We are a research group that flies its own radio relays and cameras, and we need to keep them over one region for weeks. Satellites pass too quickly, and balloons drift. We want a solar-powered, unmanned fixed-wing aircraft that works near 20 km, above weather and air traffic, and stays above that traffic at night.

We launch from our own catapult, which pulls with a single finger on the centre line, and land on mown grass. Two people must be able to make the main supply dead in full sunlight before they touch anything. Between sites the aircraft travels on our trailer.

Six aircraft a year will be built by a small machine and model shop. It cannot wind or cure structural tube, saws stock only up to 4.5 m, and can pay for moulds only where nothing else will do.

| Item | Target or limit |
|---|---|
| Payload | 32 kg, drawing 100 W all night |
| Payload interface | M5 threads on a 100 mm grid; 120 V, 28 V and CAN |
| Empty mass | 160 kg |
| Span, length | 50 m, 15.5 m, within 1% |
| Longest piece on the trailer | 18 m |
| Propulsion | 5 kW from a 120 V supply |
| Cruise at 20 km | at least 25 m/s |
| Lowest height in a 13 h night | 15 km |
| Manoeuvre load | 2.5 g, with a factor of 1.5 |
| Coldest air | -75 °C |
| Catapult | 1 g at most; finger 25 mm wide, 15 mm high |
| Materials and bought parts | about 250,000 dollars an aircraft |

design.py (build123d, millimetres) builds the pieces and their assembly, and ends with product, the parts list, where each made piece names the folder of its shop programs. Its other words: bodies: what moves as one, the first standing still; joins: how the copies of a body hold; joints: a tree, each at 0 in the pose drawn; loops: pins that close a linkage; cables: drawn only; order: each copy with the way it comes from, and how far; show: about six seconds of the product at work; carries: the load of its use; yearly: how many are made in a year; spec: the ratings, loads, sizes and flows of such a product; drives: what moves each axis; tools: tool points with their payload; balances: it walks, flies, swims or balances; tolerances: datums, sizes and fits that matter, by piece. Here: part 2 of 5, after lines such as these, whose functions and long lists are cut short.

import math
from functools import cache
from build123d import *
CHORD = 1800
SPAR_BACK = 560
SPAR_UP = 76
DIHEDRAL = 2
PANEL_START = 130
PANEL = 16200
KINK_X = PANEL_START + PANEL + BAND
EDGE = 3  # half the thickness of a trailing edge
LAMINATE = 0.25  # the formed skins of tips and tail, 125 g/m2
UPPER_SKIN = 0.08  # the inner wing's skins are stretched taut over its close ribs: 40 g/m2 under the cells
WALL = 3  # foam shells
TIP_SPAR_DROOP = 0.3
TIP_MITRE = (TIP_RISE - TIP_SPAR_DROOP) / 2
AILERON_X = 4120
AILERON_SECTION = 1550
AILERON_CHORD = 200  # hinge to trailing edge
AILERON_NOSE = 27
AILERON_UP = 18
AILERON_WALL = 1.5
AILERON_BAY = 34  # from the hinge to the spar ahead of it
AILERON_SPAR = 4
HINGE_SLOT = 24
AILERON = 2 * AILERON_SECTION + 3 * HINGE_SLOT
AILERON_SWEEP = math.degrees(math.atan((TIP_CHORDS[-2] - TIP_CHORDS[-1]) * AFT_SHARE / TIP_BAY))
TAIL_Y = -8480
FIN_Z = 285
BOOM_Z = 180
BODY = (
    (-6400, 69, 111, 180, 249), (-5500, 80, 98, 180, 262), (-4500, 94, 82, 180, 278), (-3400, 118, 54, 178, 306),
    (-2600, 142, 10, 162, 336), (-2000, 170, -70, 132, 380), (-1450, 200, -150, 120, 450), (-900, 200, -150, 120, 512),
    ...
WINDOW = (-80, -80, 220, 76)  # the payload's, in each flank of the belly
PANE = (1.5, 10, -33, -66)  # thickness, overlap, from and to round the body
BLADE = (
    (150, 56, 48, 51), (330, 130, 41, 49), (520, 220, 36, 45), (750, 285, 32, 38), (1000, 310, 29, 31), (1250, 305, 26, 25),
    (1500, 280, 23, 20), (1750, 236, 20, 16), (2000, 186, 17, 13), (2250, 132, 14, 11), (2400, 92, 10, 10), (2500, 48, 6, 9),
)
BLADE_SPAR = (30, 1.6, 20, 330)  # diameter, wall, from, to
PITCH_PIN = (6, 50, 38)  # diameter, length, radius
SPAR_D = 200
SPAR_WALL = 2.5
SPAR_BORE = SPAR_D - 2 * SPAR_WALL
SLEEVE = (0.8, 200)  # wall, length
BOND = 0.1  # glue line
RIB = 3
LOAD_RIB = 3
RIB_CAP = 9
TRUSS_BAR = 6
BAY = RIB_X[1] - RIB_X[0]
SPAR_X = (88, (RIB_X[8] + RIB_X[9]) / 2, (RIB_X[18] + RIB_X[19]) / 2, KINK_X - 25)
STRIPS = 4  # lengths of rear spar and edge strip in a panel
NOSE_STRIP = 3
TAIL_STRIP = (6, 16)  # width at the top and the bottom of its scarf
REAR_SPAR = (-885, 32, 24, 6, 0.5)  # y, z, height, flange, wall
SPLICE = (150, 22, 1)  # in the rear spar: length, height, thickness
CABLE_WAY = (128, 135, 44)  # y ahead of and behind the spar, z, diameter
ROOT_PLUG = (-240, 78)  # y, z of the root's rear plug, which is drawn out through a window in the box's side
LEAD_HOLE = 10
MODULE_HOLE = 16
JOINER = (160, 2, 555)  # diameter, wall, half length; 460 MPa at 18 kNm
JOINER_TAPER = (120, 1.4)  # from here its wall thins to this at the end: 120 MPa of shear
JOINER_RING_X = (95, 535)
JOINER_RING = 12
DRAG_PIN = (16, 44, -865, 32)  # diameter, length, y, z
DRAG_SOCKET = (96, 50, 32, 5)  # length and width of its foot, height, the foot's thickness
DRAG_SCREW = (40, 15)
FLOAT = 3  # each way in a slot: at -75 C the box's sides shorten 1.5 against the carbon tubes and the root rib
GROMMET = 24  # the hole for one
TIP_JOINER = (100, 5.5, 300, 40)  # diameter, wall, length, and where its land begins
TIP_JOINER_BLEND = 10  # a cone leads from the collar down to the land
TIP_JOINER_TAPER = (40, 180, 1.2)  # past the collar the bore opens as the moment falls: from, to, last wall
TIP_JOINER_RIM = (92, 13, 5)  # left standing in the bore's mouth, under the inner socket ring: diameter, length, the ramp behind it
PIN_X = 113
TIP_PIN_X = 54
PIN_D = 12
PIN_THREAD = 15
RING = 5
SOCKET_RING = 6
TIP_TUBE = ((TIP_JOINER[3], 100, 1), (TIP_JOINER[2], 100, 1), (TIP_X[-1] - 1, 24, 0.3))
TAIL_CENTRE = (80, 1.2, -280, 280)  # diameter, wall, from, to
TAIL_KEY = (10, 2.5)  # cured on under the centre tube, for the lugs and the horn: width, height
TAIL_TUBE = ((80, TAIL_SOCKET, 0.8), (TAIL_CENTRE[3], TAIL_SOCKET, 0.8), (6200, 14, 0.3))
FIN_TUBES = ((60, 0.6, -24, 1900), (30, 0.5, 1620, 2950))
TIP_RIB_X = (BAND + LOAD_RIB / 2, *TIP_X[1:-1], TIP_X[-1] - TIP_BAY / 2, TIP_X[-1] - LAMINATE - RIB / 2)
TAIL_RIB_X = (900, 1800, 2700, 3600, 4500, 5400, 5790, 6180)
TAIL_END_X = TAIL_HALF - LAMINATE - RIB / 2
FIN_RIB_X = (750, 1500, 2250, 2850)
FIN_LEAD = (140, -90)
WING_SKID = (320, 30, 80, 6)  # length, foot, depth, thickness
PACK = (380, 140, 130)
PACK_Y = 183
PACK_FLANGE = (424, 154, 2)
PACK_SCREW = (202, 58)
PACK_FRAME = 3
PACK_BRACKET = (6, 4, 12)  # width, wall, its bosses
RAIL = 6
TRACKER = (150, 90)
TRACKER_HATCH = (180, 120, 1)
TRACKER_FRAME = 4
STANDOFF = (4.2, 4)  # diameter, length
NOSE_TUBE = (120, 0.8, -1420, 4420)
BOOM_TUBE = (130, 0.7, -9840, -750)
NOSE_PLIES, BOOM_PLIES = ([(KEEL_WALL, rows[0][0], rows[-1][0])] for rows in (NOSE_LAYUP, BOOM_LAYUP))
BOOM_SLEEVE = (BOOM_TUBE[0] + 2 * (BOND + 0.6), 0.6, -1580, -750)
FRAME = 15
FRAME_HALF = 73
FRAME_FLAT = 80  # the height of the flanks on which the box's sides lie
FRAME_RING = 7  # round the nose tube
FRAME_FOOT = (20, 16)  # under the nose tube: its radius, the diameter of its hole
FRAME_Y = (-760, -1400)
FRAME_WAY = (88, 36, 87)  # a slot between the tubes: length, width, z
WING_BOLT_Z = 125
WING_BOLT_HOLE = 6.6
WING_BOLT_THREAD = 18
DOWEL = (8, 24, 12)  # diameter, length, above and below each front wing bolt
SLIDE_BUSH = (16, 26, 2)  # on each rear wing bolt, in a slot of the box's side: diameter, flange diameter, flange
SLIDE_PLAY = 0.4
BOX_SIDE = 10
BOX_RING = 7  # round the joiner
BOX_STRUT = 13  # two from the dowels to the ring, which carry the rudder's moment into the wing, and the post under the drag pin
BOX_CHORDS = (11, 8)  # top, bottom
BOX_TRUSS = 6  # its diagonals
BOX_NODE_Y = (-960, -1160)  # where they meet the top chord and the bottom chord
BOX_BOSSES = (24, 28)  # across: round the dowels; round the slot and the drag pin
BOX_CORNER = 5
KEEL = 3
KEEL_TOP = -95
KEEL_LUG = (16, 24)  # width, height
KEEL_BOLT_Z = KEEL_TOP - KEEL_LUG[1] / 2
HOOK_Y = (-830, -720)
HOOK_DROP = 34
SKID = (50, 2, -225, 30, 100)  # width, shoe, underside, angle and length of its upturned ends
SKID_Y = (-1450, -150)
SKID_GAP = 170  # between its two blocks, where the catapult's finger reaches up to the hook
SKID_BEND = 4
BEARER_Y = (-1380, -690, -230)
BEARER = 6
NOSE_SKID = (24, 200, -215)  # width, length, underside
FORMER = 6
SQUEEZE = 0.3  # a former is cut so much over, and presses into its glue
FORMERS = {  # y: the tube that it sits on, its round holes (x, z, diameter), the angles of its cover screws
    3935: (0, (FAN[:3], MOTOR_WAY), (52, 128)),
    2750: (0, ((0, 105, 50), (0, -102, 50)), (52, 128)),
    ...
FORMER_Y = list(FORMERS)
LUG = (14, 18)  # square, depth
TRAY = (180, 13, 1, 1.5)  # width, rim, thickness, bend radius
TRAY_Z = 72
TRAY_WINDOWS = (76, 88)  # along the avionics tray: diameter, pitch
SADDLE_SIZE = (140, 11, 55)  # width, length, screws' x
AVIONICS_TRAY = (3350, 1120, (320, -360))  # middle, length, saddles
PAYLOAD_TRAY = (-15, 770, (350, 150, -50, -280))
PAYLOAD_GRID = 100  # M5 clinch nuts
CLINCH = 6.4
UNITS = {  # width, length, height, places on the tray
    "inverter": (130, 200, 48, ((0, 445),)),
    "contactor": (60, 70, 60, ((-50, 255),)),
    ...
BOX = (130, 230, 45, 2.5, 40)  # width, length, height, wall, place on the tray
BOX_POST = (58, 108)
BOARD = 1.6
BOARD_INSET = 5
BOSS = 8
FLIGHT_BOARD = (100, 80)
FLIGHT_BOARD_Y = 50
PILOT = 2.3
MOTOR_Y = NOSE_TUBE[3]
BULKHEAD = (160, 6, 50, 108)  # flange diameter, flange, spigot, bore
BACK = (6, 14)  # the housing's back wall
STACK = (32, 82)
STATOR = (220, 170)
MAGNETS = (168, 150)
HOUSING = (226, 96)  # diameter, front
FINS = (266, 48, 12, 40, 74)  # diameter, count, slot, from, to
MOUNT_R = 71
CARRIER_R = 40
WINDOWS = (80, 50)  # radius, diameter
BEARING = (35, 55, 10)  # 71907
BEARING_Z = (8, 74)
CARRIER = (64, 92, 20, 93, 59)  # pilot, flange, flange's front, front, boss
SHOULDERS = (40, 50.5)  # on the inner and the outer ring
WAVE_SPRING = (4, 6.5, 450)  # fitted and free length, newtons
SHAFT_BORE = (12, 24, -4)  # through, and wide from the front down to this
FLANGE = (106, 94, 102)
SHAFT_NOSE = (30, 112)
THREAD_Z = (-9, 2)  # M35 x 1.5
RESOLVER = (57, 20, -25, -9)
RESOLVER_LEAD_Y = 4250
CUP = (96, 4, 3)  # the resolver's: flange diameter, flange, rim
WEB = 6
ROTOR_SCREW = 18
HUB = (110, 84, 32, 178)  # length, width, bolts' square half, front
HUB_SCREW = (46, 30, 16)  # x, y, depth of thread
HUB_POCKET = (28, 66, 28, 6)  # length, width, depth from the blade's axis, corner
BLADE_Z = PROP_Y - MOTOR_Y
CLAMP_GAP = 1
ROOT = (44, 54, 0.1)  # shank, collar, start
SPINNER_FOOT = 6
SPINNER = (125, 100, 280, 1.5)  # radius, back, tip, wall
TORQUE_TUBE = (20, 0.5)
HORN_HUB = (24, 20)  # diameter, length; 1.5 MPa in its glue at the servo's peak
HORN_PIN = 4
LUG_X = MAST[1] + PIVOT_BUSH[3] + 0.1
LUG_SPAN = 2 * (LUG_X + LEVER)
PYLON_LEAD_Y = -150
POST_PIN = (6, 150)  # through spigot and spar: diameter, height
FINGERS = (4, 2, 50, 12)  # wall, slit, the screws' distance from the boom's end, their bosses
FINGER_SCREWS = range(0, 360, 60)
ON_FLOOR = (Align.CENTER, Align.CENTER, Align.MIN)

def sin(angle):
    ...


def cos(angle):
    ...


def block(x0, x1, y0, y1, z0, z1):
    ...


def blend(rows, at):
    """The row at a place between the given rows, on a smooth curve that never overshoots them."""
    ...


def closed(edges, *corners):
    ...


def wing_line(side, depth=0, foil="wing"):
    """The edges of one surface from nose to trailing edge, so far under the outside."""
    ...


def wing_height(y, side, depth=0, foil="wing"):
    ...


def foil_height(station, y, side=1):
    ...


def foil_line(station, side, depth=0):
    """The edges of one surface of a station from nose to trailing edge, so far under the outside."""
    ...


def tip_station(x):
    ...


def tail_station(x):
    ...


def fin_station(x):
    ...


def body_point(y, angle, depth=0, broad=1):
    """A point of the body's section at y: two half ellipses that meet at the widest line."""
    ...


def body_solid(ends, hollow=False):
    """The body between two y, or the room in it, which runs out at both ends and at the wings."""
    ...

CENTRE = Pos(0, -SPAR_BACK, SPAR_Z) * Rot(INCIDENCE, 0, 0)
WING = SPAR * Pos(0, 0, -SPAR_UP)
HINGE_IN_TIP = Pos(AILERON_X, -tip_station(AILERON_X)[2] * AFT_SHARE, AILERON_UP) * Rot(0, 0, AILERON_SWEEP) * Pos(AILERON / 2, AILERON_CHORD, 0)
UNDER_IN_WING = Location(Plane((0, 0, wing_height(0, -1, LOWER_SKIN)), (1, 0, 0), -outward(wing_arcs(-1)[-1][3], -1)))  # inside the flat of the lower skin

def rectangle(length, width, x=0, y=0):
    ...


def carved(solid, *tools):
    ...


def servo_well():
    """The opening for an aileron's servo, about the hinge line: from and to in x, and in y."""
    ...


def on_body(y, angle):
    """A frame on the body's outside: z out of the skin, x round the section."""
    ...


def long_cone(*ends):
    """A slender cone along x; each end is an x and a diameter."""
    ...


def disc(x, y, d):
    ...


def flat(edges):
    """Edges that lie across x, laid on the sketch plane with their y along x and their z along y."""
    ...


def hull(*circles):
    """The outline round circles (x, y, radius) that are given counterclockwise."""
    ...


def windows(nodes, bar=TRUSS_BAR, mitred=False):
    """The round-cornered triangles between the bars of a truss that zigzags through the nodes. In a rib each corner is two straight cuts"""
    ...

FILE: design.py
def truss(height, fore, aft, bays):
    node = lambda k, side: (y := fore + (aft - fore) * k / bays, height(y, side) - side * (RIB_CAP - TRUSS_BAR / 2))
    return windows([node(0, -1), *(node(k, (-1) ** k) for k in range(bays + 1)), node(bays, -((-1) ** bays))], mitred=True)


def plate(outline, holes, thickness, plane=Plane.YZ):
    """A flat piece, centred on its plane."""
    with BuildPart() as piece:
        with BuildSketch(plane):
            add(outline)
            if holes:
                add(holes, mode=Mode.SUBTRACT)
        extrude(amount=thickness / 2, both=True)
    return piece.part


def oblong(x0, x1, y0, y1):
    return Face(Wire.make_polygon([(x0, y0), (x1, y0), (x1, y1), (x0, y1)]))


def wing_room(fore, aft):
    """The inner panel's section inside its skins, between two y."""
    upper, lower = (flat(wing_line(side, UPPER_SKIN)) for side in (1, -1))
    room = Face(Wire([*upper, *lower, Edge.make_line(upper[-1] @ 1, lower[-1] @ 1)]))
    return (room & oblong(aft, fore, -100, 300)).faces()[0]


def scarf():
    """What lies behind the slanted joint of the ribs with the trailing edge strip."""
    edge, (top, bottom) = SPAR_BACK - CHORD, TAIL_STRIP
    return Face(Wire.make_polygon([(edge, -10), (edge + bottom, -10), (edge + bottom, -2), (edge + top, 3.5), (edge + top, 10), (edge, 10)]))


def wing_rib(thickness, aft_truss, more):
    y, z, high, flange, _ = REAR_SPAR
    height = lambda y, side: wing_height(y, side, UPPER_SKIN)
    holes = [disc(0, SPAR_UP, SPAR_D + 2 * BOND), *(disc(hand * CABLE_WAY[0], *CABLE_WAY[1:]) for hand in (1, -1)), oblong(y - flange - BOND, y + BOND, z - high / 2 - BOND, z + high / 2 + BOND)]
    holes += truss(height, 520, 158, 3) + truss(height, *aft_truss) + truss(height, -912, -1120, 2)
    holes += [window for hand in (1, -1) for window in windows([(hand * 158, -30), (hand * 158, 130), (hand * 55, -32)], mitred=True)]
    return plate(wing_room(SPAR_BACK - NOSE_STRIP, SPAR_BACK - CHORD + 1), [*holes, *more, scarf()], thickness)


def make_wing_rib():
    return wing_rib(RIB, (-158, -872, 6), [])


def make_wing_load_rib():
    screws = [disc(DRAG_PIN[2] + y, DRAG_PIN[3] + z, 4.3) for y, z in DRAG_SCREWS]
    return wing_rib(LOAD_RIB, (ROOT_PLUG[0] - 30, -815, 5), [disc(*ROOT_PLUG, CABLE_WAY[2]), *screws, *windows([(-160, -22), (-200, 60), (-270, -22)], mitred=True), *windows([(-160, 185), (-270, 178), (-205, 110)], mitred=True)])


def make_leading_edge_strip():
    return plate(wing_room(SPAR_BACK, SPAR_BACK - NOSE_STRIP), [], PANEL / STRIPS)


def make_trailing_edge_strip():
    return plate(wing_room(0, SPAR_BACK - CHORD + 1) & scarf(), [], PANEL / STRIPS)


def make_rear_spar():
    _, _, high, flange, wall = REAR_SPAR
    return plate(oblong(-high / 2, high / 2, 0, flange), [oblong(wall - high / 2, high / 2 - wall, wall, flange)], PANEL / STRIPS)


def make_rear_spar_splice():
    length, high, thickness = SPLICE
    return plate(rectangle(high, thickness), [], length)


def hatch_frame(opening, outside, thickness, holes):
    """A border round an opening in the lower skin, on two rails that reach from rib to rib."""
    with BuildPart() as frame:
        with BuildSketch():
            Rectangle(*outside)
            with Locations((0, (outside[1] - RAIL) / 2), (0, (RAIL - outside[1]) / 2)):
                Rectangle(BAY - RIB - BOND, RAIL)
            Rectangle(*opening, mode=Mode.SUBTRACT)
            add(holes, mode=Mode.SUBTRACT)
        extrude(amount=thickness)
    return frame.part


def four(x, y):
    return [(i * x, j * y) for i in (1, -1) for j in (1, -1)]


DRAG_SCREWS = four(*DRAG_SCREW)
PACK_SCREWS = four(*PACK_SCREW)
HATCH_SCREWS = four(TRACKER_HATCH[0] / 2 - 5, TRACKER_HATCH[1] / 2 - 5)


def make_pack_frame():
    return hatch_frame([size + 2 for size in PACK[:2]], [size + 12 for size in PACK_FLANGE[:2]], PACK_FRAME, [disc(*p, 5.5) for p in PACK_SCREWS])


def make_tracker_frame():
    return hatch_frame([size + 12 for size in TRACKER], [size + 10 for size in TRACKER_HATCH[:2]], TRACKER_FRAME, [disc(*p, PILOT) for p in HATCH_SCREWS])


def tracker_hatch_holes():
    return [*((*p, 3.2) for p in HATCH_SCREWS), *((*p, STANDOFF[0]) for p in board_holes(TRACKER))]


def make_tracker_hatch():
    """It carries a tracker, and gives its 15 W to the air under the wing."""
    return drilled(plate(rectangle(*TRACKER_HATCH[:2]), [], TRACKER_HATCH[2], Plane.XY.offset(TRACKER_HATCH[2] / 2)), *(([(x, y)], d, 0, TRACKER_HATCH[2]) for x, y, d in tracker_hatch_holes()))


def make_pack_bracket():
    """A ring on the spar, with an arm that stands on a pack's frame and a strut to its inner screw. Half a pack at 3.75 g gives its bars 4 MPa."""
    (width, wall, boss), spar = PACK_BRACKET, (UNDER_IN_WING.inverse() * Pos(0, 0, SPAR_UP)).position
    aft, fore = (PACK_Y + hand * PACK_SCREW[1] for hand in (-1, 1))
    radius, foot = SPAR_D / 2 + wall, PACK_FRAME + 4
    with BuildPart() as bracket:
        with BuildSketch(Plane.YZ):
            add(hull((spar.Y, spar.Z, radius), (aft - 6, foot, 4), (fore + 4, foot, 4), (fore + 4, foot + 12, 4)))
            add(hull((spar.Y, spar.Z, radius - 6), (aft - 6, foot + 6, 4), (fore - 12, foot + 6, 4), (fore - 12, foot + 16, 4)), mode=Mode.SUBTRACT)
            add([disc(spar.Y, spar.Z, 2 * radius), hull((aft, foot, 3.5), (spar.Y, spar.Z + 30, 3))])
            add(disc(spar.Y, spar.Z, SPAR_D + 2 * BOND), mode=Mode.SUBTRACT)
        extrude(amount=width / 2, both=True)
        with Locations((0, aft, PACK_FRAME), (0, fore, PACK_FRAME)):
            Cylinder(boss / 2, 16, align=ON_FLOOR)
            Cylinder(3, 13, align=ON_FLOOR, mode=Mode.SUBTRACT)
    return bracket.part


def make_wing_skid():
    """Its blade stands under the outer load rib, and its foot reaches inboard."""
    length, foot, depth, thickness = WING_SKID
    half = length / 2
    with BuildPart() as skid:
        with BuildSketch(Plane.YZ):
            add(hull((half - 4, -4, 4), (4 - half, -4, 4), (-40, 30 - depth, 30), (40, 30 - depth, 30)))
            add(windows([(14 - half, -4), (-58, 12 - depth), (-58, -4)], 12) + windows([(half - 14, -4), (58, 12 - depth), (58, -4)], 12), mode=Mode.SUBTRACT)
            add(windows([(-58, -4), (0, 8 - depth), (58, -4)], 12), mode=Mode.SUBTRACT)
        extrude(amount=-thickness)
        add(block(-foot, 0, -half, half, -2, 0))
        with BuildSketch(Plane.XZ.offset(-58), Plane.XZ.offset(58)):
            Polygon((-foot, -1), (-1, -1), (-1, 20 - depth), align=None)
        extrude(amount=1.5, both=True)
    return skid.part


def rib_edge(station, side, end):
    """The edges along the inside of a skin, from its nose back to y = end."""
    *edges, last = (edge for edge in foil_line(station, side, LAMINATE) if (edge @ 0).Y > end)
    (cut,) = last.intersect(Plane.XZ.offset(-end))
    return [edge.translate((-station[0], 0, 0)) for edge in (*edges, last.trim(0, last.param_at_point(cut)))]


def rib_room(station, end):
    upper, lower = (flat(rib_edge(station, side, end)) for side in (1, -1))
    return Face(Wire([*upper, *lower, Edge.make_line(upper[-1] @ 1, lower[-1] @ 1)]))


def foil_rib(station, spar, thickness=RIB, end=None, holes=()):
    """A truss rib inside two skins; spar: the z and the diameter of its tube."""
    _, nose, chord, _ = station
    end = end or nose - chord + min(70, 0.12 * chord)
    height = lambda y, side: foil_height(station, y, side) - side * LAMINATE
    fore, aft, last = nose - 0.05 * chord, -spar[1] / 2 - 48, max(end + 10, nose - 0.8 * chord)
    if holes:
        aft = min(aft, *(h.bounding_box().min.X - 10 for h in holes))
    cuts = truss(height, fore, spar[1] / 2 + 10, math.ceil(chord / 500))
    if aft > last:
        cuts += truss(height, aft, last, math.ceil((aft - last) / 130))
    return plate(rib_room(station, end), [disc(0, spar[0], spar[1] + 2 * BOND), *holes, *cuts], thickness)


def end_rib(station, holes=()):
    """A full rib, which lies against the end walls of both skins and laps their seam."""
    _, nose, chord, _ = station
    return plate(rib_room(station, nose - chord + 10), holes, RIB)


def tube_at(tubes, x):
    return next(d for d, _, _, to in tubes if x < to)


def taper_at(rows, x):
    """The diameter of a tapered spar."""
    (start, d, _), (end, last, _) = rows[-2:]
    return round(d + (last - d) * max(x - start, 0) / (end - start), 1)


def tip_way(x):
    """y and z of the cable way through a tip rib."""
    return -taper_at(TIP_TUBE, x) / 2 - 24, SPAR_UP - x * sin(TIP_SPAR_DROOP)


def tip_rib(number, thickness=RIB):
    x = TIP_RIB_X[number]
    station, (y, z) = tip_station(x), tip_way(x)
    face = HINGE_IN_TIP * Pos(0, AILERON_BAY + LAMINATE + AILERON_SPAR, 0)
    end = face.position.Y + (x + thickness / 2 - face.position.X) * sin(AILERON_SWEEP) / cos(AILERON_SWEEP) if AILERON_X < x < AILERON_X + AILERON else None
    cables = [disc(y, z, 20)] * (number < 6) if number else [disc(-CABLE_WAY[0], *CABLE_WAY[1:])]
    return foil_rib(station, (z, taper_at(TIP_TUBE, x)), thickness, end, cables)


def make_tip_load_rib():
    return tip_rib(0, LOAD_RIB)


def make_tip_rib_a():
    return tip_rib(1)


def make_tip_rib_b():
    return tip_rib(2)


def make_tip_rib_c():
    return tip_rib(3)


def make_tip_rib_d():
    return tip_rib(4)


def make_tip_rib_e():
    return tip_rib(5)


def make_tip_rib_f():
    return tip_rib(6)


def make_tip_rib_g():
    return tip_rib(7)


def make_tip_rib_h():
    return tip_rib(8)


def make_tip_rib_i():
    return tip_rib(9)


def make_tip_end_rib():
    x = TIP_RIB_X[-1]
    return end_rib(tip_station(x), [disc(0, tip_way(x)[1], taper_at(TIP_TUBE, x) + 2 * BOND)])


def tail_rib(number):
    return foil_rib(tail_station(TAIL_RIB_X[number]), (0, taper_at(TAIL_TUBE, TAIL_RIB_X[number])))


def make_tailplane_load_rib():
    return foil_rib(tail_station(LUG_X), (0, TAIL_CENTRE[0]), LOAD_RIB)


def make_tailplane_rib_a():
    return tail_rib(0)


def make_tailplane_rib_b():
    return tail_rib(1)


def make_tailplane_rib_c():
    return tail_rib(2)


def make_tailplane_rib_d():
    return tail_rib(3)


def make_tailplane_rib_e():
    return tail_rib(4)


def make_tailplane_rib_f():
    return tail_rib(5)


def make_tailplane_rib_g():
    return tail_rib(6)


def make_tailplane_rib_h():
    return tail_rib(7)


def make_tailplane_end_rib():
    return end_rib(tail_station(TAIL_END_X))


def fin_rib(number):
    return foil_rib(fin_station(FIN_RIB_X[number]), (0, tube_at(FIN_TUBES, FIN_RIB_X[number])))


def make_fin_root_rib():
    return foil_rib(fin_station(0), (0, FIN_TUBES[0][0]), LOAD_RIB, holes=[disc(FIN_LEAD[1], 0, 2 * LEAD_HOLE)])


def make_fin_rib_a():
    return fin_rib(0)


def make_fin_rib_b():
    return fin_rib(1)


def make_fin_rib_c():
    return fin_rib(2)


def make_fin_rib_d():
    return fin_rib(3)


THROUGH, TOP = (0, 180), (90,)


def tube(d, wall, start, end, holes=(), plies=()):
    """A tube along x. holes: x, diameter, and the angles from y toward z at which they pass the wall; plies: wall, from and to where it is thicker."""
    with BuildPart() as piece:
        for thickness, first, last in ((wall, start, end), *plies):
            with BuildSketch(Plane.YZ.offset(first)):
                Circle(d / 2)
                Circle(d / 2 - thickness, mode=Mode.SUBTRACT)
            extrude(amount=last - first)
        for x, size, angles in holes:
            with Locations(*(Plane((x, 0, 0), z_dir=(0, cos(angle), sin(angle))) for angle in angles)):
                Cylinder(size / 2, d, align=ON_FLOOR, mode=Mode.SUBTRACT)
    return piece.part


def spar_tube(number, *pins):
    return tube(SPAR_D, SPAR_WALL, *SPAR_X[number : number + 2], [(x, PIN_D + BOND, THROUGH) for x in pins])


def make_root_spar_tube():
    return spar_tube(0, PIN_X)


def make_middle_spar_tube():
    return spar_tube(1)


def make_outer_spar_tube():
    return spar_tube(2, KINK_X - TIP_PIN_X)


def make_spar_sleeve():
    return tube(SPAR_D + 2 * (BOND + SLEEVE[0]), SLEEVE[0], -SLEEVE[1] / 2, SLEEVE[1] / 2)


def tapered_tube(rows):
    (start, d, wall), (knee, _, _), (end, last, thin) = rows
    with BuildPart() as piece:
        add(long_cone((knee, d), (end, last)))
        add(long_cone((knee, d - 2 * wall), (end, last - 2 * thin)), mode=Mode.SUBTRACT)
        add(tube(d, wall, start, knee))
    return piece.part


def make_tip_spar_tube():
    with BuildPart() as spar:
        add(tapered_tube(TIP_TUBE))
        with Locations(Plane((TIP_PIN_X, 0, 0), z_dir=(0, 1, 0))):
            Hole((PIN_D + BOND) / 2)
    return spar.part


def make_tailplane_spar_tube():
    (d, wall, _, _), (width, height) = TAIL_CENTRE, TAIL_KEY
    with BuildPart() as spar:
        add(tube(*TAIL_CENTRE))
        add(block(-LUG_SPAN / 2, LUG_SPAN / 2, -width / 2, width / 2, -d / 2 - height, wall / 2 - d / 2))
    return spar.part


def make_tailplane_outer_tube():
    return tapered_tube(TAIL_TUBE)


def make_fin_spar_tube():
    return tube(*FIN_TUBES[0], [(BOOM_Z + POST_PIN[1] - FIN_Z, POST_PIN[0], THROUGH)])


def make_fin_outer_tube():
    return tube(*FIN_TUBES[1])


JOINER_MID = sum(JOINER_RING_X) / 2
JOINER_UP = JOINER_MID * sin(DIHEDRAL)  # the straight joiner crosses the spar's axis midway between its rings
JOINER_OFFSET = (JOINER_MID - JOINER_RING_X[0]) * sin(DIHEDRAL) / cos(DIHEDRAL)
LEVEL = (0, -sin(DIHEDRAL), cos(DIHEDRAL))  # its way through a ring


def make_centre_joiner():
    """One straight tube through the body, with a stiffening ring inside it under each of the spar's."""
    (d, wall, half), (full, last) = JOINER, JOINER_TAPER
    with BuildPart() as joiner:
        with BuildSketch():
            Polygon((-half, d / 2 - last), (-full, d / 2 - wall), (full, d / 2 - wall), (half, d / 2 - last), (half, d / 2), (-half, d / 2), align=None)
        revolve(axis=Axis.X)
        chamfer(joiner.edges().filter_by(GeomType.CIRCLE).group_by(SortBy.RADIUS)[-1], 0.8)
        add([tube(d - last, 25, hand * x - 1.5, hand * x + 1.5) for x in JOINER_RING_X for hand in (1, -1)])
        with Locations(*((hand * PIN_X * cos(DIHEDRAL), 0, PIN_X * sin(DIHEDRAL) - JOINER_UP) for hand in (1, -1))):
            Cylinder((PIN_D + BOND) / 2, 2 * d, rotation=(90, 0, 0), mode=Mode.SUBTRACT)
    return joiner.part


JOINER_RING_STEPS = [(SPAR_BORE - 2 * BOND, -JOINER_RING / 2, JOINER_RING / 2)], [(140, -JOINER_RING / 2, JOINER_RING / 2)]
JOINER_BORE = JOINER[0] + 0.2


def make_joiner_ring():
    """Its bore lies off centre and aslant, which gives the dihedral."""
    with BuildPart() as piece:
        add(lathe_work(*JOINER_RING_STEPS))
        with Locations(Plane((0, JOINER_OFFSET, 0), (1, 0, 0), LEVEL)):
            Cylinder(JOINER_BORE / 2, 2 * JOINER_RING, mode=Mode.SUBTRACT)
    return piece.part


DRAG_PIN_STEPS = [(PIN_D - 0.03, 0.5 - BOX_SIDE, 0), (28, 0, 4), (DRAG_PIN[0] - 0.1, 4, DRAG_PIN[1])]


def make_drag_pin():
    return carved(lathe_work(DRAG_PIN_STEPS), tapped(6, PIN_THREAD).moved(Pos(0, 0, DRAG_PIN_STEPS[0][1]) * Rot(180, 0, 0)))

def make_drag_socket():
    """It is bolted to the root rib at the end of the rear spar. Its slot takes the wing's twist, and lets the pin float fore and aft."""
    length, width, height, foot = DRAG_SOCKET
    slot, mouth = DRAG_PIN[0] + 0.15, Plane((0, 0, height / 2), (1, 0, 0), LEVEL)
    with BuildPart() as socket:
        with BuildSketch():
            RectangleRounded(length, width, 8)
            with Locations(*DRAG_SCREWS):
                Circle(2.25, mode=Mode.SUBTRACT)
        extrude(amount=foot)
        for z, across in ((0, width - 6), (height, slot + 14)):
            with BuildSketch(Plane.XY.offset(z)):
                SlotCenterToCenter(2 * FLOAT, across)
        loft()
        with BuildSketch(mouth):
            SlotCenterToCenter(2 * FLOAT, slot)
        extrude(amount=height, both=True, mode=Mode.SUBTRACT)
        for z, across in ((height / 2 - 3, slot - 2), (height / 2 + 1, slot + 6)):
            with BuildSketch(mouth.offset(z)):
                SlotCenterToCenter(2 * FLOAT, across)
        loft(mode=Mode.SUBTRACT)
    return socket.part


SLIDE_BUSH_STEPS = [(SLIDE_BUSH[0], 0, BOX_SIDE + SLIDE_PLAY), (SLIDE_BUSH[1], BOX_SIDE + SLIDE_PLAY, BOX_SIDE + SLIDE_PLAY + SLIDE_BUSH[2])], [(6.1, 0, BOX_SIDE + SLIDE_PLAY + SLIDE_BUSH[2])]


def make_slide_bush():
    """The rear wing bolt clamps it to its frame, and the box's side slides on it."""
    return lathe_work(*SLIDE_BUSH_STEPS, lead=0.3)


TIP_LAND = TIP_TUBE[0][1] - 2 * (TIP_TUBE[0][2] + BOND)
TIP_JOINER_OUTSIDE = [(TIP_JOINER[0], TIP_JOINER[3] - TIP_JOINER_BLEND), (TIP_LAND, TIP_JOINER[3]), (TIP_LAND, TIP_JOINER[2] - 3), (TIP_LAND - 1.6, TIP_JOINER[2])]
TIP_JOINER_BORE = [
    *((TIP_JOINER_RIM[0], TIP_JOINER[2] - depth) for depth in (0, TIP_JOINER_RIM[1])),
    *((TIP_LAND - 2 * TIP_JOINER_TAPER[2], z) for z in (TIP_JOINER[2] - sum(TIP_JOINER_RIM[1:]), TIP_JOINER_TAPER[1])),
    (TIP_JOINER[0] - 2 * TIP_JOINER[1], TIP_JOINER_TAPER[0]),
]


def make_tip_joiner():
    """Along z, with y toward the inside of the kink. Its land is turned without a shoulder, and ends in a lead-in."""
    d, wall, _, _ = TIP_JOINER
    with BuildPart() as half:
        add(turned((d, -20), *TIP_JOINER_OUTSIDE, *TIP_JOINER_BORE, (d - 2 * wall, -20)))
        split(bisect_by=Plane((0, 0, 0), z_dir=(0, -sin(TIP_MITRE), cos(TIP_MITRE))))
        with Locations((0, 0, TIP_PIN_X)):
            Cylinder((PIN_D + BOND) / 2, 2 * d, rotation=(0, 90, 0), mode=Mode.SUBTRACT)
    return half.part


def tapped_pin(length):
    """Tapped M6 at both ends."""
    with BuildPart() as pin:
        add(tube(PIN_D, (PIN_D - 5) / 2, -length / 2, length / 2))
        with Locations(*((hand * length / 2, 0, 0) for hand in (1, -1))):
            Cylinder(3, 2 * PIN_THREAD, rotation=(0, 90, 0), mode=Mode.SUBTRACT)
    return pin.part


def make_joint_pin():
    return tapped_pin(SPAR_D)


def make_tip_pin():
    return tapped_pin(TIP_TUBE[0][1])


SOCKET_RING_STEPS = [(SPAR_BORE - 2 * BOND, -SOCKET_RING / 2, SOCKET_RING / 2)], [(TIP_LAND + 0.2, -SOCKET_RING / 2, SOCKET_RING / 2)]
SOCKET_RING_HOLES = ((SPAR_BORE + TIP_LAND) / 4, 12, 30)  # radius, count, diameter


def make_socket_ring():
    radius, count, d = SOCKET_RING_HOLES
    return drilled(lathe_work(*SOCKET_RING_STEPS, lead=1), (circle_of(radius, count), d, -SOCKET_RING, SOCKET_RING))


def make_fin_step_ring():
    """It is bonded between the fin's two tubes."""
    (d, wall, _, _), (inner, *_) = FIN_TUBES
    return plate(disc(0, 0, d - 2 * (wall + BOND)), [disc(0, 0, inner + 2 * BOND)], RING)


def turned(*outline):
    """A round piece about z from its half section, as (diameter, z)."""
    with BuildPart() as piece:
        with BuildSketch(Plane.XZ):
            Polygon(*((d / 2, z) for d, z in outline), align=None)
        revolve(axis=Axis.Z)
    return piece.part


def shaft_outline(*steps, lead=0.5):
    """(diameter, from, to) of each step along z, as points with a chamfer at both ends and on each outer corner."""
    points = []
    for k, (d, z0, z1) in enumerate(steps):
        points += [(d - 2 * lead, z0), (d, z0 + lead)] if k == 0 or steps[k - 1][0] < d - 2 * lead else [(d, z0)]
        points += [(d, z1 - lead), (d - 2 * lead, z1)] if k == len(steps) - 1 or steps[k + 1][0] < d - 2 * lead else [(d, z1)]
    return points


def bore_outline(*steps, lead=0.5):
    """The same for a bore, with a lead-in at each mouth; it runs back down z."""
    points = [p for d, z0, z1 in steps for p in ((d, z0), (d, z1))]
    for end, way in ((0, 1), (-1, -1)):
        d, z = points[end]
        if d:
            mouth = [(d + 2 * lead, z), (d, z + way * lead)]
            points = mouth + points[1:] if way > 0 else points[:-1] + mouth[::-1]
    return points[::-1]


def lathe_work(outside, bore=None, lead=0.5):
    return turned(*shaft_outline(*outside, lead=lead), *bore_outline(*(bore or [(0, outside[0][1], outside[-1][2])]), lead=lead))


# ---------------------------------------------------------------- keel, centre box and trays


def make_nose_tube():
    return tube(*NOSE_TUBE, [(RESOLVER_LEAD_Y, GROMMET, TOP), (MOTOR_Y + SPIGOT_SCREW_Z, 4.1, SPIGOT_SCREWS)], NOSE_PLIES)


def make_boom():
    return tube(*BOOM_TUBE, [(TAIL_Y + PYLON_LEAD_Y, GROMMET, TOP), (BOOM_TUBE[2] + FINGERS[2], 5.1, FINGER_SCREWS)], BOOM_PLIES)


def make_boom_sleeve():
    return tube(*BOOM_SLEEVE)


DOWEL_Z = (WING_BOLT_Z + DOWEL[2], WING_BOLT_Z - DOWEL[2])
DOWEL_DEPTH = DOWEL[1] - BOX_SIDE + 2


def make_keel_frame():
    dowel_hole = turned((0, 0), (DOWEL[0], 0), (DOWEL[0], -DOWEL_DEPTH), (0, -DOWEL_DEPTH - 0.3 * DOWEL[0]))
    top, flank, ring, foot = (0, BOOM_Z, FRAME_HALF), (0, BOOM_Z - FRAME_FLAT, FRAME_HALF), (0, 0, NOSE_TUBE[0] / 2 + FRAME_RING), (0, KEEL_TOP + FRAME_FOOT[0], FRAME_FOOT[0])
    with BuildPart() as frame:
        with BuildSketch():
            add(hull(top, flank, ring, foot, ring, flank))
            with Locations((-KEEL / 2, KEEL_TOP - KEEL_LUG[1])):
                Rectangle(KEEL_LUG[0], KEEL_LUG[1] + FRAME_FOOT[0], align=(Align.MAX, Align.MIN))
            Circle(NOSE_TUBE[0] / 2 + BOND, mode=Mode.SUBTRACT)
            with Locations((0, BOOM_Z)):
                Circle(BOOM_SLEEVE[0] / 2 + BOND, mode=Mode.SUBTRACT)
            with Locations((0, FRAME_WAY[2])):
                SlotOverall(*FRAME_WAY[:2], mode=Mode.SUBTRACT)
            with Locations((0, (KEEL_TOP - NOSE_TUBE[0] / 2) / 2)):
                Circle(FRAME_FOOT[1] / 2, mode=Mode.SUBTRACT)
        extrude(amount=FRAME / 2, both=True)
        with Locations(Plane((0, KEEL_BOLT_Z, 0), z_dir=(1, 0, 0))):
            Hole(3)
        for hand in (1, -1):
            add(tapped(6, WING_BOLT_THREAD).moved(Location(Plane((hand * FRAME_HALF, WING_BOLT_Z, 0), z_dir=(hand, 0, 0)))), mode=Mode.SUBTRACT)
            with Locations(*(Plane((hand * FRAME_HALF, z, 0), z_dir=(hand, 0, 0)) for z in DOWEL_Z)):
                add(dowel_hole, mode=Mode.SUBTRACT)
    return frame.part


def tapped(d, depth):
    """A blind tapped hole going down from z = 0, with its drill's run-out."""
    core = {4: 3.3, 6: 5, 8: 6.8}[d]
    return turned((0, 0), (d, 0), (d, -depth), (core, -depth), (core, -depth - 4), (0, -depth - 4 - 0.3 * core))


JOINER_AT = CENTRE * Pos(0, 0, JOINER_UP)
DRAG_AT = (WING * Pos(PANEL_START - DRAG_SOCKET[2] / 2, *DRAG_PIN[2:])).position


def member(start, end, width):
    return hull((start.X, start.Y, width / 2), (end.X, end.Y, width / 2))


def tangent_point(start, centre, radius, hand):
    """Where a line from start touches a circle, on the left of its centre (1) or the right (-1)."""
    lean = math.degrees(math.asin(radius / (centre - start).length))
    return start + (centre - start).rotate(Axis.Z, hand * lean) * cos(lean)


def make_box_side():
    """A truss whose bars meet on the dowels. They fix it to the front frame alone; a slot rides on the bush at the rear frame."""
    spar, drag = (Vector(p.Y, p.Z) for p in (JOINER_AT.position, DRAG_AT))
    fore, aft = (Vector(y, WING_BOLT_Z) for y in FRAME_Y)
    rim, travel, pitch = JOINER[0] / 2 + BOX_RING, Vector(FLOAT, 0), Vector(0, DOWEL[2])
    crown = tangent_point(drag, spar, rim - BOX_CHORDS[0] / 2, 1)
    upper, lower = (a + (b - a) * (y - a.X) / (b.X - a.X) for a, b, y in zip((drag, aft), (crown, fore), BOX_NODE_Y))
    with BuildSketch() as truss:
        add([disc(spar.X, spar.Y, 2 * rim), disc(drag.X, drag.Y, BOX_BOSSES[1]), member(aft - travel, aft + travel, BOX_BOSSES[1]), member(fore - pitch, fore + pitch, BOX_BOSSES[0])])
        add([member(fore, tangent_point(fore, spar, rim - BOX_STRUT / 2, hand), BOX_STRUT) for hand in (1, -1)])
        add([member(drag, crown, BOX_CHORDS[0]), member(aft, fore, BOX_CHORDS[1]), member(aft, drag, BOX_STRUT)])
        add([member(*ends, BOX_TRUSS) for ends in ((drag, lower), (lower, upper), (upper, fore))])
        offset(amount=BOX_CORNER)
        offset(amount=-BOX_CORNER)
    holes = [disc(spar.X, spar.Y, JOINER[0] + 2 * BOND), disc(drag.X, drag.Y, PIN_D), disc(fore.X, fore.Y, WING_BOLT_HOLE), *(disc(fore.X, z, DOWEL[0]) for z in DOWEL_Z)]
    return plate(truss.sketch, [*holes, member(aft - travel, aft + travel, SLIDE_BUSH[0] + SLIDE_PLAY)], BOX_SIDE)


BELLY = blend(BODY, FRAME_Y[0])


def make_launch_hook():
    """A truss that stands on the belly and bears under both frames. The hook opens aft for the catapult, and lies inside the skid."""
    floor, (aft, fore), tip, end = BELLY[1] + WALL, HOOK_Y, BELLY[1] - HOOK_DROP, FRAME_Y[1] - 16
    corners = [(end, KEEL_TOP), (end, floor + 24), (end + 24, floor), (aft + 45, floor), (aft + 45, tip + 14), (aft, tip + 14), (aft, tip), (aft + 65, tip), (fore, floor), (fore, KEEL_TOP)]
    nodes = [(FRAME_Y[1] + 10 + 51 * k, KEEL_TOP - 4 if k % 2 else floor + 4) for k in range(12)]
    return plate(Face(Wire.make_polygon(corners)), [*windows(nodes), *(disc(y, KEEL_BOLT_Z, 6.6) for y in FRAME_Y)], KEEL)


def channel(half, leg, thickness, radius):
    """The section of a sheet bent up at both ends, with its underside on the x axis."""
    with BuildSketch() as section:
        with Locations((0, leg)):
            RectangleRounded(2 * half, 2 * leg, radius + thickness)
            RectangleRounded(2 * (half - thickness), 2 * (leg - thickness), radius, mode=Mode.SUBTRACT)
        Rectangle(2 * half, 2 * leg, mode=Mode.INTERSECT)
    return section.sketch


BELLY_RADIUS = BELLY[0] ** 2 / (BELLY[2] - BELLY[1])


SKID_MID = sum(SKID_Y) / 2
SKID_BLOCK = (SKID_Y[1] - SKID_Y[0] - SKID_GAP) / 2
SKID_DEPTH = BELLY[1] - SKID[2] - SKID[1]
SKID_FLAT = (SKID_Y[1] - SKID_Y[0]) / 2 - SKID_DEPTH * cos(SKID[3]) / sin(SKID[3])  # half the length that lies on the ground
SKID_SLOT = (SKID_GAP, SKID[0] - 20)


def make_skid_block():
    """Along x from the hook's gap, under the belly at z = 0; its far end is a ramp."""
    with BuildPart() as piece:
        with BuildSketch(Plane.YZ):
            add(oblong(-SKID[0] / 2, SKID[0] / 2, -SKID_DEPTH, 10))
            add([disc(0, BELLY_RADIUS, 2 * BELLY_RADIUS), rectangle(SKID[0] - 18, SKID_DEPTH - 18, 0, -SKID_DEPTH / 2)], mode=Mode.SUBTRACT)
        extrude(amount=SKID_BLOCK + 10)
        split(bisect_by=Plane((SKID_BLOCK, 0, 0), z_dir=(-sin(SKID[3]), 0, cos(SKID[3]))))
    return piece.part


def make_skid():
    """The shoe under both blocks, along x."""
    width, thickness, _, angle, upturn = SKID
    ends = [(hand * (SKID_FLAT + upturn * cos(angle)), thickness + upturn * sin(angle)) for hand in (-1, 1)]
    with BuildPart() as shoe:
        with BuildSketch(Plane.XZ):
            with BuildLine():
                FilletPolyline(ends[0], (-SKID_FLAT, thickness), (SKID_FLAT, thickness), ends[1], radius=SKID_BEND)
                offset(amount=thickness, side=Side.RIGHT)
            make_face()
        extrude(amount=width / 2, both=True)
        Box(*SKID_SLOT, 4 * thickness, mode=Mode.SUBTRACT)
    return shoe.part


def make_skid_bearer():
    """It hangs on the nose tube, straddles the keel and stands on the belly over the skid."""
    radius = NOSE_TUBE[0] / 2 + 10
    floor = [((p := body_point(BEARER_Y[0], angle, WALL - SQUEEZE)).X, p.Z) for angle in range(-120, -59, 15)]
    sole = [Edge.make_three_point_arc(*floor[:3]), Edge.make_three_point_arc(*floor[2:])]
    outline = Face(closed([Edge.make_three_point_arc((radius, 0), (0, radius), (-radius, 0)), Edge.make_line((-radius, 0), floor[0]), *sole]))
    cuts = [face for hand in (1, -1) for face in windows([(hand * 70, -36), (hand * 92, -112), (hand * 14, -76), (hand * 14, -144)], 10)]
    return plate(outline, [disc(0, 0, NOSE_TUBE[0] + 2 * BOND), oblong(-KEEL / 2 - BOND, KEEL / 2 + BOND, -200, KEEL_TOP), *cuts], BEARER, Plane.XZ)


def make_nose_skid():
    """It lies under the first former."""
    (width, length, low), y = NOSE_SKID, FORMER_Y[0]
    with BuildPart() as skid:
        with BuildSketch(Plane.YZ):
            add(hull((y + length / 2, -188, 8), (y - length / 2, -188, 8), (y - 30, low + 12, 12), (y + 30, low + 12, 12)))
        extrude(amount=width / 2, both=True)
        add(body_solid((y - length, y + length)), mode=Mode.SUBTRACT)
    return skid.part


PANE_ARC = Edge.make_three_point_arc(*(body_point(WINDOW[0], angle, WALL) for angle in (PANE[2], sum(PANE[2:]) / 2, PANE[3])))
PANE_ANGLE = math.degrees(PANE_ARC.length / PANE_ARC.radius)
PANE_LENGTH = WINDOW[2] + 2 * PANE[1]


def make_window_pane():
    with BuildPart() as pane:
        with BuildSketch(Plane.YZ.rotated((0, -PANE_ANGLE / 2, 0))), Locations((-PANE_LENGTH / 2, -PANE_ARC.radius)):
            Rectangle(PANE_LENGTH, PANE[0], align=Align.MIN)
        revolve(axis=Axis.Y, revolution_arc=PANE_ANGLE)
    return pane.part


def former(y):
    on_boom, holes, screws = FORMERS[y]
    point = lambda angle: ((p := body_point(y, angle, WALL - SQUEEZE)).X, p.Z)
    outline = Face(Wire([Edge.make_three_point_arc(point(a), point(a + 15), point(a + 30)) for a in range(0, 360, 30)]))
    cuts = [disc(0, BOOM_Z * on_boom, (BOOM_TUBE if on_boom else NOSE_TUBE)[0] + 2 * BOND), *(disc(*hole) for hole in holes)]
    for angle in screws:
        at = Plane(on_body(y, angle))
        cuts.append(oblong(-LUG[0] / 2 - BOND, LUG[0] / 2 + BOND, -5, LUG[1] + 2 * WALL).moved(Location(Plane((at.origin.X, at.origin.Z, 0), (at.x_dir.X, at.x_dir.Z, 0), (0, 0, 1)))))
    return plate(outline, cuts, FORMER, Plane.XZ)


def make_former_a():
    return former(FORMER_Y[0])


def make_former_b():
    return former(FORMER_Y[1])


def make_former_c():
    return former(FORMER_Y[2])


def make_former_d():
    return former(FORMER_Y[3])


def make_former_e():
    return former(FORMER_Y[4])


def make_former_f():
    return former(FORMER_Y[5])


def make_former_g():
    return former(FORMER_Y[6])


def make_former_h():
    return former(FORMER_Y[7])


def insert_holes(*points, depth=10):
    """Holes for M4 heat-set inserts, going down from the points."""
    return [Solid.make_cylinder(2.5, depth, Plane(p, z_dir=(0, 0, -1))) for p in points]


def make_cover_lug():
    with BuildPart() as lug:
        Box(LUG[0], LUG[0], LUG[1], align=(Align.CENTER, Align.CENTER, Align.MAX))
        chamfer(lug.edges().group_by(Axis.Z)[-1], 1)
        add(insert_holes((0, 0, 0), depth=12), mode=Mode.SUBTRACT)
    return lug.part


def make_tray_saddle():
    width, length, screw = SADDLE_SIZE
    with BuildPart() as saddle:
        with BuildSketch(Plane.XZ):
            Polygon((-width / 2, TRAY_Z), (-width / 2, TRAY_Z - 14), (-60, 20), (60, 20), (width / 2, TRAY_Z - 14), (width / 2, TRAY_Z), align=None)
            Circle(NOSE_TUBE[0] / 2 + BOND, mode=Mode.SUBTRACT)
        extrude(amount=length / 2, both=True)
        add(insert_holes((screw, 0, TRAY_Z), (-screw, 0, TRAY_Z), depth=12), mode=Mode.SUBTRACT)
    return saddle.part


def unit_screws(name):
    width, length, _, _ = UNITS[name]
    return [(x, y) for x in ((-width / 2 + 15, width / 2 - 15) if width > 100 else (0,)) for y in (-length / 2 + 12, length / 2 - 12)]


def tray_screws(*names):
    return [(x + dx, y + dy) for name in names for x, y in UNITS[name][3] for dx, dy in unit_screws(name)]


def saddle_screws(size):
    return [(hand * SADDLE_SIZE[2], y) for y in size[2] for hand in (1, -1)]


PAYLOAD_UNITS = ["bus block", "payload socket", "data hub"]
NOSE_UNITS = [name for name in UNITS if name not in PAYLOAD_UNITS]
PAYLOAD_NUTS = [(hand * PAYLOAD_GRID / 2, k * PAYLOAD_GRID) for hand in (1, -1) for k in range(-2, 4)]
BOX_SCREWS = four(*BOX_POST)


def avionics_tray_holes():
    return [*((*p, 4.5) for p in tray_screws(*NOSE_UNITS) + saddle_screws(AVIONICS_TRAY)), *((x, y + BOX[4], 3.2) for x, y in BOX_SCREWS), *((0, (k - 5.5) * TRAY_WINDOWS[1], TRAY_WINDOWS[0]) for k in range(12))]


def payload_tray_holes():
    screws = tray_screws(*PAYLOAD_UNITS) + saddle_screws(PAYLOAD_TRAY)
    return [*((*p, 4.5) for p in screws), *((*p, CLINCH) for p in PAYLOAD_NUTS), *((0, (k + 0.5) * PAYLOAD_GRID, 70) for k in range(-2, 3))]


def tray(length, holes):
    with BuildPart() as piece:
        with BuildSketch(Plane.XZ):
            add(channel(TRAY[0] / 2, *TRAY[1:]))
        extrude(amount=length / 2, both=True)
        for x, y, d in holes:
            with Locations((x, y)):
                Hole(d / 2)
    return piece.part


def make_avionics_tray():
    return tray(AVIONICS_TRAY[1], avionics_tray_holes())


def make_payload_tray():
    return tray(PAYLOAD_TRAY[1], payload_tray_holes())


def board_holes(size):
    return four(size[0] / 2 - BOARD_INSET, size[1] / 2 - BOARD_INSET)


def bare_board(size):
    with BuildPart() as board:
        with BuildSketch():
            Rectangle(*size)
            with Locations(*board_holes(size)):
                Circle(1.6, mode=Mode.SUBTRACT)
        extrude(amount=BOARD)
    return board.part


def make_tracker_board():
    return bare_board(TRACKER)


def make_flight_board():
    return bare_board(FLIGHT_BOARD)


BOSS_TOP = 10


def make_avionics_box():
    width, length, height, wall, _ = BOX
    bosses = [(x, y + hand * FLIGHT_BOARD_Y) for hand in (1, -1) for x, y in board_holes(FLIGHT_BOARD)]
    with BuildPart() as box:
        with BuildSketch():
            RectangleRounded(width, length, 7)
        extrude(amount=height)
        with BuildSketch(Plane.XY.offset(wall)):
            RectangleRounded(width - 2 * wall, length - 2 * wall, 7 - wall)
        extrude(amount=height, mode=Mode.SUBTRACT)
        with Locations(*BOX_SCREWS):
            Cylinder(BOSS / 2 + 1, height, align=ON_FLOOR)
        with Locations(*bosses):
            Cylinder(BOSS / 2, BOSS_TOP, align=ON_FLOOR)
        with Locations(*BOX_SCREWS, *bosses):
            Hole(PILOT / 2)
        with BuildSketch(Plane.XZ), Locations((0, height)):
            RectangleRounded(70, 40, 8)
        extrude(amount=length, both=True, mode=Mode.SUBTRACT)
    return box.part


def make_avionics_lid():
    with BuildPart() as lid:
        with BuildSketch():
            RectangleRounded(*BOX[:2], 7)
            with Locations(*BOX_SCREWS):
                Circle(1.7, mode=Mode.SUBTRACT)
        extrude(amount=2)
    return lid.part


# ---------------------------------------------------------------- motor, hub and spinner


def circle_of(radius, count, start=0):
    return [(radius * cos(start + 360 * k / count), radius * sin(start + 360 * k / count)) for k in range(count)]


MOUNT_SCREWS = circle_of(MOUNT_R, 6)
CARRIER_SCREWS = circle_of(CARRIER_R, 6, 30)
HOUSING_WINDOWS = circle_of(WINDOWS[0], 6, 30)
HUB_BOLTS = four(HUB[2], HUB[2])
HUB_SCREWS = four(*HUB_SCREW[:2])
ROTOR_SCREWS = [(ROTOR_SCREW, ROTOR_SCREW), (-ROTOR_SCREW, -ROTOR_SCREW)]
PITCH_PINS = [(PITCH_PIN[2], 0), (-PITCH_PIN[2], 0)]
SPIGOT_SCREWS, SPIGOT_SCREW_Z = range(30, 360, 60), -BULKHEAD[2] / 2
ROTOR_WINDOWS = (circle_of(49, 4), 38)
FLANGE_WINDOWS = (circle_of(37, 4), 24)
BEARING_FRONT = BEARING_Z[1] + BEARING[2]
HUB_BACK = FLANGE[2] + WEB
SPIGOT = NOSE_TUBE[0] - 2 * NOSE_TUBE[1] - 2 * BOND
JOURNAL = BEARING[0]
# Shaft, spacers and carrier are steel like the bearings, so that their fits (k5 and G6) hold at -75 C. The rear bearing takes the thrust on
# the carrier's shoulder; the front one's outer ring floats, and a wave spring behind it preloads the pair.
JOURNAL_FIT, SEAT_FIT = JOURNAL + 0.01, BEARING[1] + 0.02
SEAT_Z = (BEARING_Z[0] + BEARING[2], BEARING_Z[1] - WAVE_SPRING[0])

# Outside and bore of each turned piece, as steps (diameter, from, to)
BULKHEAD_STEPS = [(SPIGOT, -BULKHEAD[2], 0), (BULKHEAD[0], 0, BULKHEAD[1])], [(BULKHEAD[3], -BULKHEAD[2], BULKHEAD[1])]
HOUSING_STEPS = (
    [(HOUSING[0] - 4, BACK[0], FINS[3] - 12), (HOUSING[0], FINS[3] - 12, FINS[3]), (FINS[0], FINS[3], FINS[4]), (HOUSING[0], FINS[4], HOUSING[1])],
    [(CARRIER[0], *BACK), (STATOR[0] - 4, BACK[1], STACK[0]), (STATOR[0], STACK[0], HOUSING[1])],
)
CARRIER_STEPS = (
    [(CARRIER[0] - 0.08, BACK[0] + 1, BACK[1]), (CARRIER[1], BACK[1], CARRIER[2]), (CARRIER[4], CARRIER[2], CARRIER[3])],
    [(SEAT_FIT, BACK[0] + 1, SEAT_Z[0]), (SHOULDERS[1], *SEAT_Z), (SEAT_FIT, SEAT_Z[1], CARRIER[3])],
)
RETAINER_Z = 2
RETAINER_STEPS = [(CARRIER[1] - 0.04, RETAINER_Z, BACK[0]), (BEARING[1] - 0.1, BACK[0], BEARING_Z[0])], [(SHOULDERS[1], RETAINER_Z, BEARING_Z[0])]
CUP_Z = RETAINER_Z - CUP[1]
CUP_STEPS = (
    [(RESOLVER[0] + 5, RESOLVER[2], CUP_Z), (CUP[0], CUP_Z, RETAINER_Z + CUP[2])],
    [(RESOLVER[0], RESOLVER[2], RETAINER_Z), (CARRIER[1], RETAINER_Z, RETAINER_Z + CUP[2])],
)
SHAFT_STEPS = (
    [(RESOLVER[1] - 0.04, RESOLVER[2] - 2, THREAD_Z[0]), (JOURNAL, *THREAD_Z), (JOURNAL - 2.4, THREAD_Z[1], THREAD_Z[1] + 3), (JOURNAL_FIT, THREAD_Z[1] + 3, BEARING_FRONT),
     (SHOULDERS[0], BEARING_FRONT, FLANGE[1]), FLANGE, (SHAFT_NOSE[0] - 0.04, FLANGE[2], SHAFT_NOSE[1])],
    [(SHAFT_BORE[0], RESOLVER[2] - 2, SHAFT_BORE[2]), (SHAFT_BORE[1], SHAFT_BORE[2], SHAFT_NOSE[1])],
)
ROTOR_STEPS = (
    [(MAGNETS[1] - BOND, *STACK), (MAGNETS[1] + 4, STACK[1], HUB_BACK)],
    [(MAGNETS[1] - 5, STACK[0], FLANGE[2]), (SHAFT_NOSE[0], FLANGE[2], HUB_BACK)],
)
ROOT_STEPS = [(ROOT[1], ROOT[2], HUB_POCKET[0] / 2), (ROOT[0], HUB_POCKET[0] / 2, BLADE[0][0])], [(18, ROOT[2], BLADE_SPAR[2]), (BLADE_SPAR[0] + BOND, BLADE_SPAR[2], BLADE[0][0])]
SPACER = BEARING_Z[1] - BEARING_Z[0] - BEARING[2]
INNER_SPACER_STEPS = [(SHOULDERS[0], 0, SPACER)], [(JOURNAL + 0.1, 0, SPACER)]
NUT_SPACER_STEPS = [(SHOULDERS[0], 1, BEARING_Z[0])], [(JOURNAL + 0.1, 1, BEARING_Z[0])]


def drilled(piece, *patterns):
    """The piece with holes along z; a pattern is the holes' places, their diameter, and the z from and to."""
    with BuildPart() as work:
        add(piece)
        for places, d, z0, z1 in patterns:
            with Locations(*((x, y, z0) for x, y in places)):
                Cylinder(d / 2, z1 - z0, align=ON_FLOOR, mode=Mode.SUBTRACT)
    return work.part


def make_motor_bulkhead():
    """Six screws through the nose tube back its glue."""
    with BuildPart() as bulkhead:
        add(drilled(lathe_work(*BULKHEAD_STEPS), (MOUNT_SCREWS, 5.5, 0, BULKHEAD[1])))
        with Locations(*(Plane((0, 0, SPIGOT_SCREW_Z), z_dir=(cos(angle), sin(angle), 0)) for angle in SPIGOT_SCREWS)):
            Cylinder(2, SPIGOT, align=ON_FLOOR, mode=Mode.SUBTRACT)
    return bulkhead.part


def make_motor_housing():
    _, count, slot, z0, z1 = FINS
    with BuildPart() as housing:
        add(drilled(lathe_work(*HOUSING_STEPS), (MOUNT_SCREWS, 5, *BACK), (CARRIER_SCREWS, 5.5, *BACK), (HOUSING_WINDOWS, WINDOWS[1], *BACK)))
        with BuildSketch(Plane.XY.offset(z0)), PolarLocations(HOUSING[0] / 2 + 0.5 + 20, count):
            SlotOverall(40, slot)
        extrude(amount=z1 - z0, mode=Mode.SUBTRACT)
    return housing.part


def make_bearing_carrier():
    return drilled(lathe_work(*CARRIER_STEPS), (CARRIER_SCREWS, 5, BACK[1], CARRIER[2]))


def make_bearing_retainer():
    return drilled(lathe_work(*RETAINER_STEPS), (CARRIER_SCREWS, 5.5, RETAINER_Z, BACK[0]))


def make_resolver_cup():
    """It goes on after the lock nut is tight, with three of the carrier's screws; it clears the heads of the other three."""
    return drilled(lathe_work(*CUP_STEPS), (CARRIER_SCREWS[::2], 9.5, CUP_Z, RETAINER_Z), (CARRIER_SCREWS[1::2], 5.5, CUP_Z, RETAINER_Z))


def make_motor_shaft():
    return drilled(lathe_work(*SHAFT_STEPS), (HUB_BOLTS, 8, *FLANGE[1:]), (ROTOR_SCREWS, 5, *FLANGE[1:]), (*FLANGE_WINDOWS, *FLANGE[1:]))


COUNTERSINK = 11.4


def make_rotor_spider():
    """Two sunk screws keep it on the shaft while the propeller is off."""
    with BuildPart() as spider:
        add(drilled(lathe_work(*ROTOR_STEPS), (HUB_BOLTS, 9, FLANGE[2], HUB_BACK), (*ROTOR_WINDOWS, FLANGE[2], HUB_BACK)))
        with Locations(*((*p, HUB_BACK) for p in ROTOR_SCREWS)):
            CounterSinkHole(2.75, COUNTERSINK / 2, WEB, 90)
    return spider.part


def make_inner_spacer():
    return lathe_work(*INNER_SPACER_STEPS, lead=0.3)


def make_nut_spacer():
    return lathe_work(*NUT_SPACER_STEPS, lead=0.3)


def make_blade_root():
    """A dowel through root and spar stands in the hub's base, and sets the pitch."""
    return carved(lathe_work(*ROOT_STEPS), Solid.make_cylinder(PITCH_PIN[0] / 2, 2 * ROOT[0], Plane((-ROOT[0], 0, PITCH_PIN[2]), z_dir=(1, 0, 0))))


def hub_half(depth, centre):
    """Half of the hub, under the blades' axis x. The pocket takes the roots' collars."""
    with BuildPart() as half:
        with BuildSketch(Plane.XY.offset(-depth)):
            RectangleRounded(*HUB[:2], 14)
        extrude(amount=depth - CLAMP_GAP / 2)
        Cylinder(ROOT[0] / 2, 2 * HUB[0], rotation=(0, 90, 0), mode=Mode.SUBTRACT)
        with BuildSketch():
            RectangleRounded(*HUB_POCKET[:2], HUB_POCKET[3])
        extrude(amount=-HUB_POCKET[2], mode=Mode.SUBTRACT)
        Hole(centre / 2)
        with Locations(*HUB_BOLTS):
            Hole(4.5)
    return half.part


def make_hub_base():
    base = drilled(hub_half(BLADE_Z - HUB_BACK, SHAFT_NOSE[0]), (PITCH_PINS, PITCH_PIN[0] + 0.05, HUB_BACK - BLADE_Z, 0))
    return carved(base, *(tapped(6, HUB_SCREW[2]).moved(Pos(x, y, -CLAMP_GAP / 2)) for x, y in HUB_SCREWS))


def make_hub_cap():
    return drilled(hub_half(HUB[3] - BLADE_Z, 6), (HUB_SCREWS, 6.6, BLADE_Z - HUB[3], 0))


def make_spinner():
    radius, back, tip, wall = SPINNER
    spot = lambda angle, depth=0: ((radius - depth) * cos(angle), back + (tip - back - depth) * sin(angle))
    with BuildPart() as spinner:
        with BuildSketch(Plane.XZ):
            with BuildLine():  # a quarter ellipse, as arcs outside and short cones inside
                for angle in range(0, 90, 30):
                    ThreePointArc(*(spot(angle + step) for step in (0, 15, 30)))
                Polyline(spot(0), *(spot(angle, wall) for angle in range(0, 91, 5)), spot(90))
            make_face()
            with Locations((0, HUB[3])):
                Rectangle(9.5, tip - HUB[3] - 1, align=Align.MIN)
                Rectangle(22, SPINNER_FOOT, align=Align.MIN)
        revolve(axis=Axis.Z)
        with BuildSketch(Plane.YZ), Locations((0, back)):
            SlotCenterToCenter(2 * (BLADE_Z - back), ROOT[0] + 1, rotation=90)
        extrude(amount=radius + 1, both=True, mode=Mode.SUBTRACT)
        with Locations((0, 0, tip)):
            CounterBoreHole(3.3, 7, tip - HUB[3] - SPINNER_FOOT)
    return spinner.part


# ---------------------------------------------------------------- ailerons, pylon, tail fitting and linkages


def aileron_outline(depth=0):
    """The aileron's section about its hinge: a round nose and two tangents."""
    return hull((0, 0, AILERON_NOSE - depth), (EDGE - AILERON_CHORD + 8 * depth, -AILERON_UP * (1 - depth / 27), EDGE - depth * 0.6))


HUB_ROOM = (HORN_HUB[0] + 2 * BOND, HORN_HUB[1] + 1)


def aileron_profile():
    with BuildPart() as aileron:
        with BuildSketch(Plane.YZ):
            add(aileron_outline())
            add(aileron_outline(AILERON_WALL), mode=Mode.SUBTRACT)
            Circle(HORN_HUB[0] / 2 + 1)
            Rectangle(AILERON_WALL, 2 * AILERON_NOSE - AILERON_WALL)
            Circle(TORQUE_TUBE[0] / 2 + BOND, mode=Mode.SUBTRACT)
        extrude(amount=AILERON_SECTION / 2, both=True)
    return aileron.part

def make_aileron():
    """Either end takes the horn's hub, and keeps its pin in."""
    d, depth = HUB_ROOM
    with BuildPart() as aileron:
        add(aileron_profile())
        with Locations(*(Plane((hand * AILERON_SECTION / 2, 0, 0), z_dir=(hand, 0, 0)) for hand in (1, -1))):
            add(turned((0, 0), (d, 0), (d, -depth), (0, -depth - 0.3 * d)), mode=Mode.SUBTRACT)
    return aileron.part


def make_torque_tube():
    return tube(*TORQUE_TUBE, 2 - AILERON / 2, AILERON / 2 - 2, [((HINGE_SLOT + HORN_HUB[1]) / 2, HORN_PIN, THROUGH)])


def make_aileron_spar():
    """The web in the aileron's bay: it ties the turned-in edges of both skins, and carries the hinges."""
    ends = (BOND - AILERON / 2, AILERON / 2 - BOND)

    def height(x, side):
        spots = [(HINGE_IN_TIP * Pos(x, AILERON_BAY + y, 0)).position for y in (0, AILERON_SPAR)]
        return side * (min(side * foil_height(tip_station(p.X), p.Y, side) for p in spots) - LAMINATE) - AILERON_UP

    corners = [*((x, height(x, -1)) for x in ends), *((x, height(x, 1)) for x in ends[::-1])]
    return plate(Face(Wire.make_polygon(corners)), [], AILERON_SPAR, Plane.XZ)


SERVO_BEARER = (3, -26, 10)  # thickness, from and to in z


def make_servo_bearer():
    """It ties a wall of the servo's well to the wall of the aileron's bay. The hole passes the servo's lead."""
    thickness, low, high = SERVO_BEARER
    lead = servo_seat(ON_HINGE).position
    return plate(oblong(AILERON_BAY + LAMINATE + AILERON_SPAR, servo_well()[3], low, high), [disc(lead.Y, lead.Z, MODULE_HOLE)], thickness)
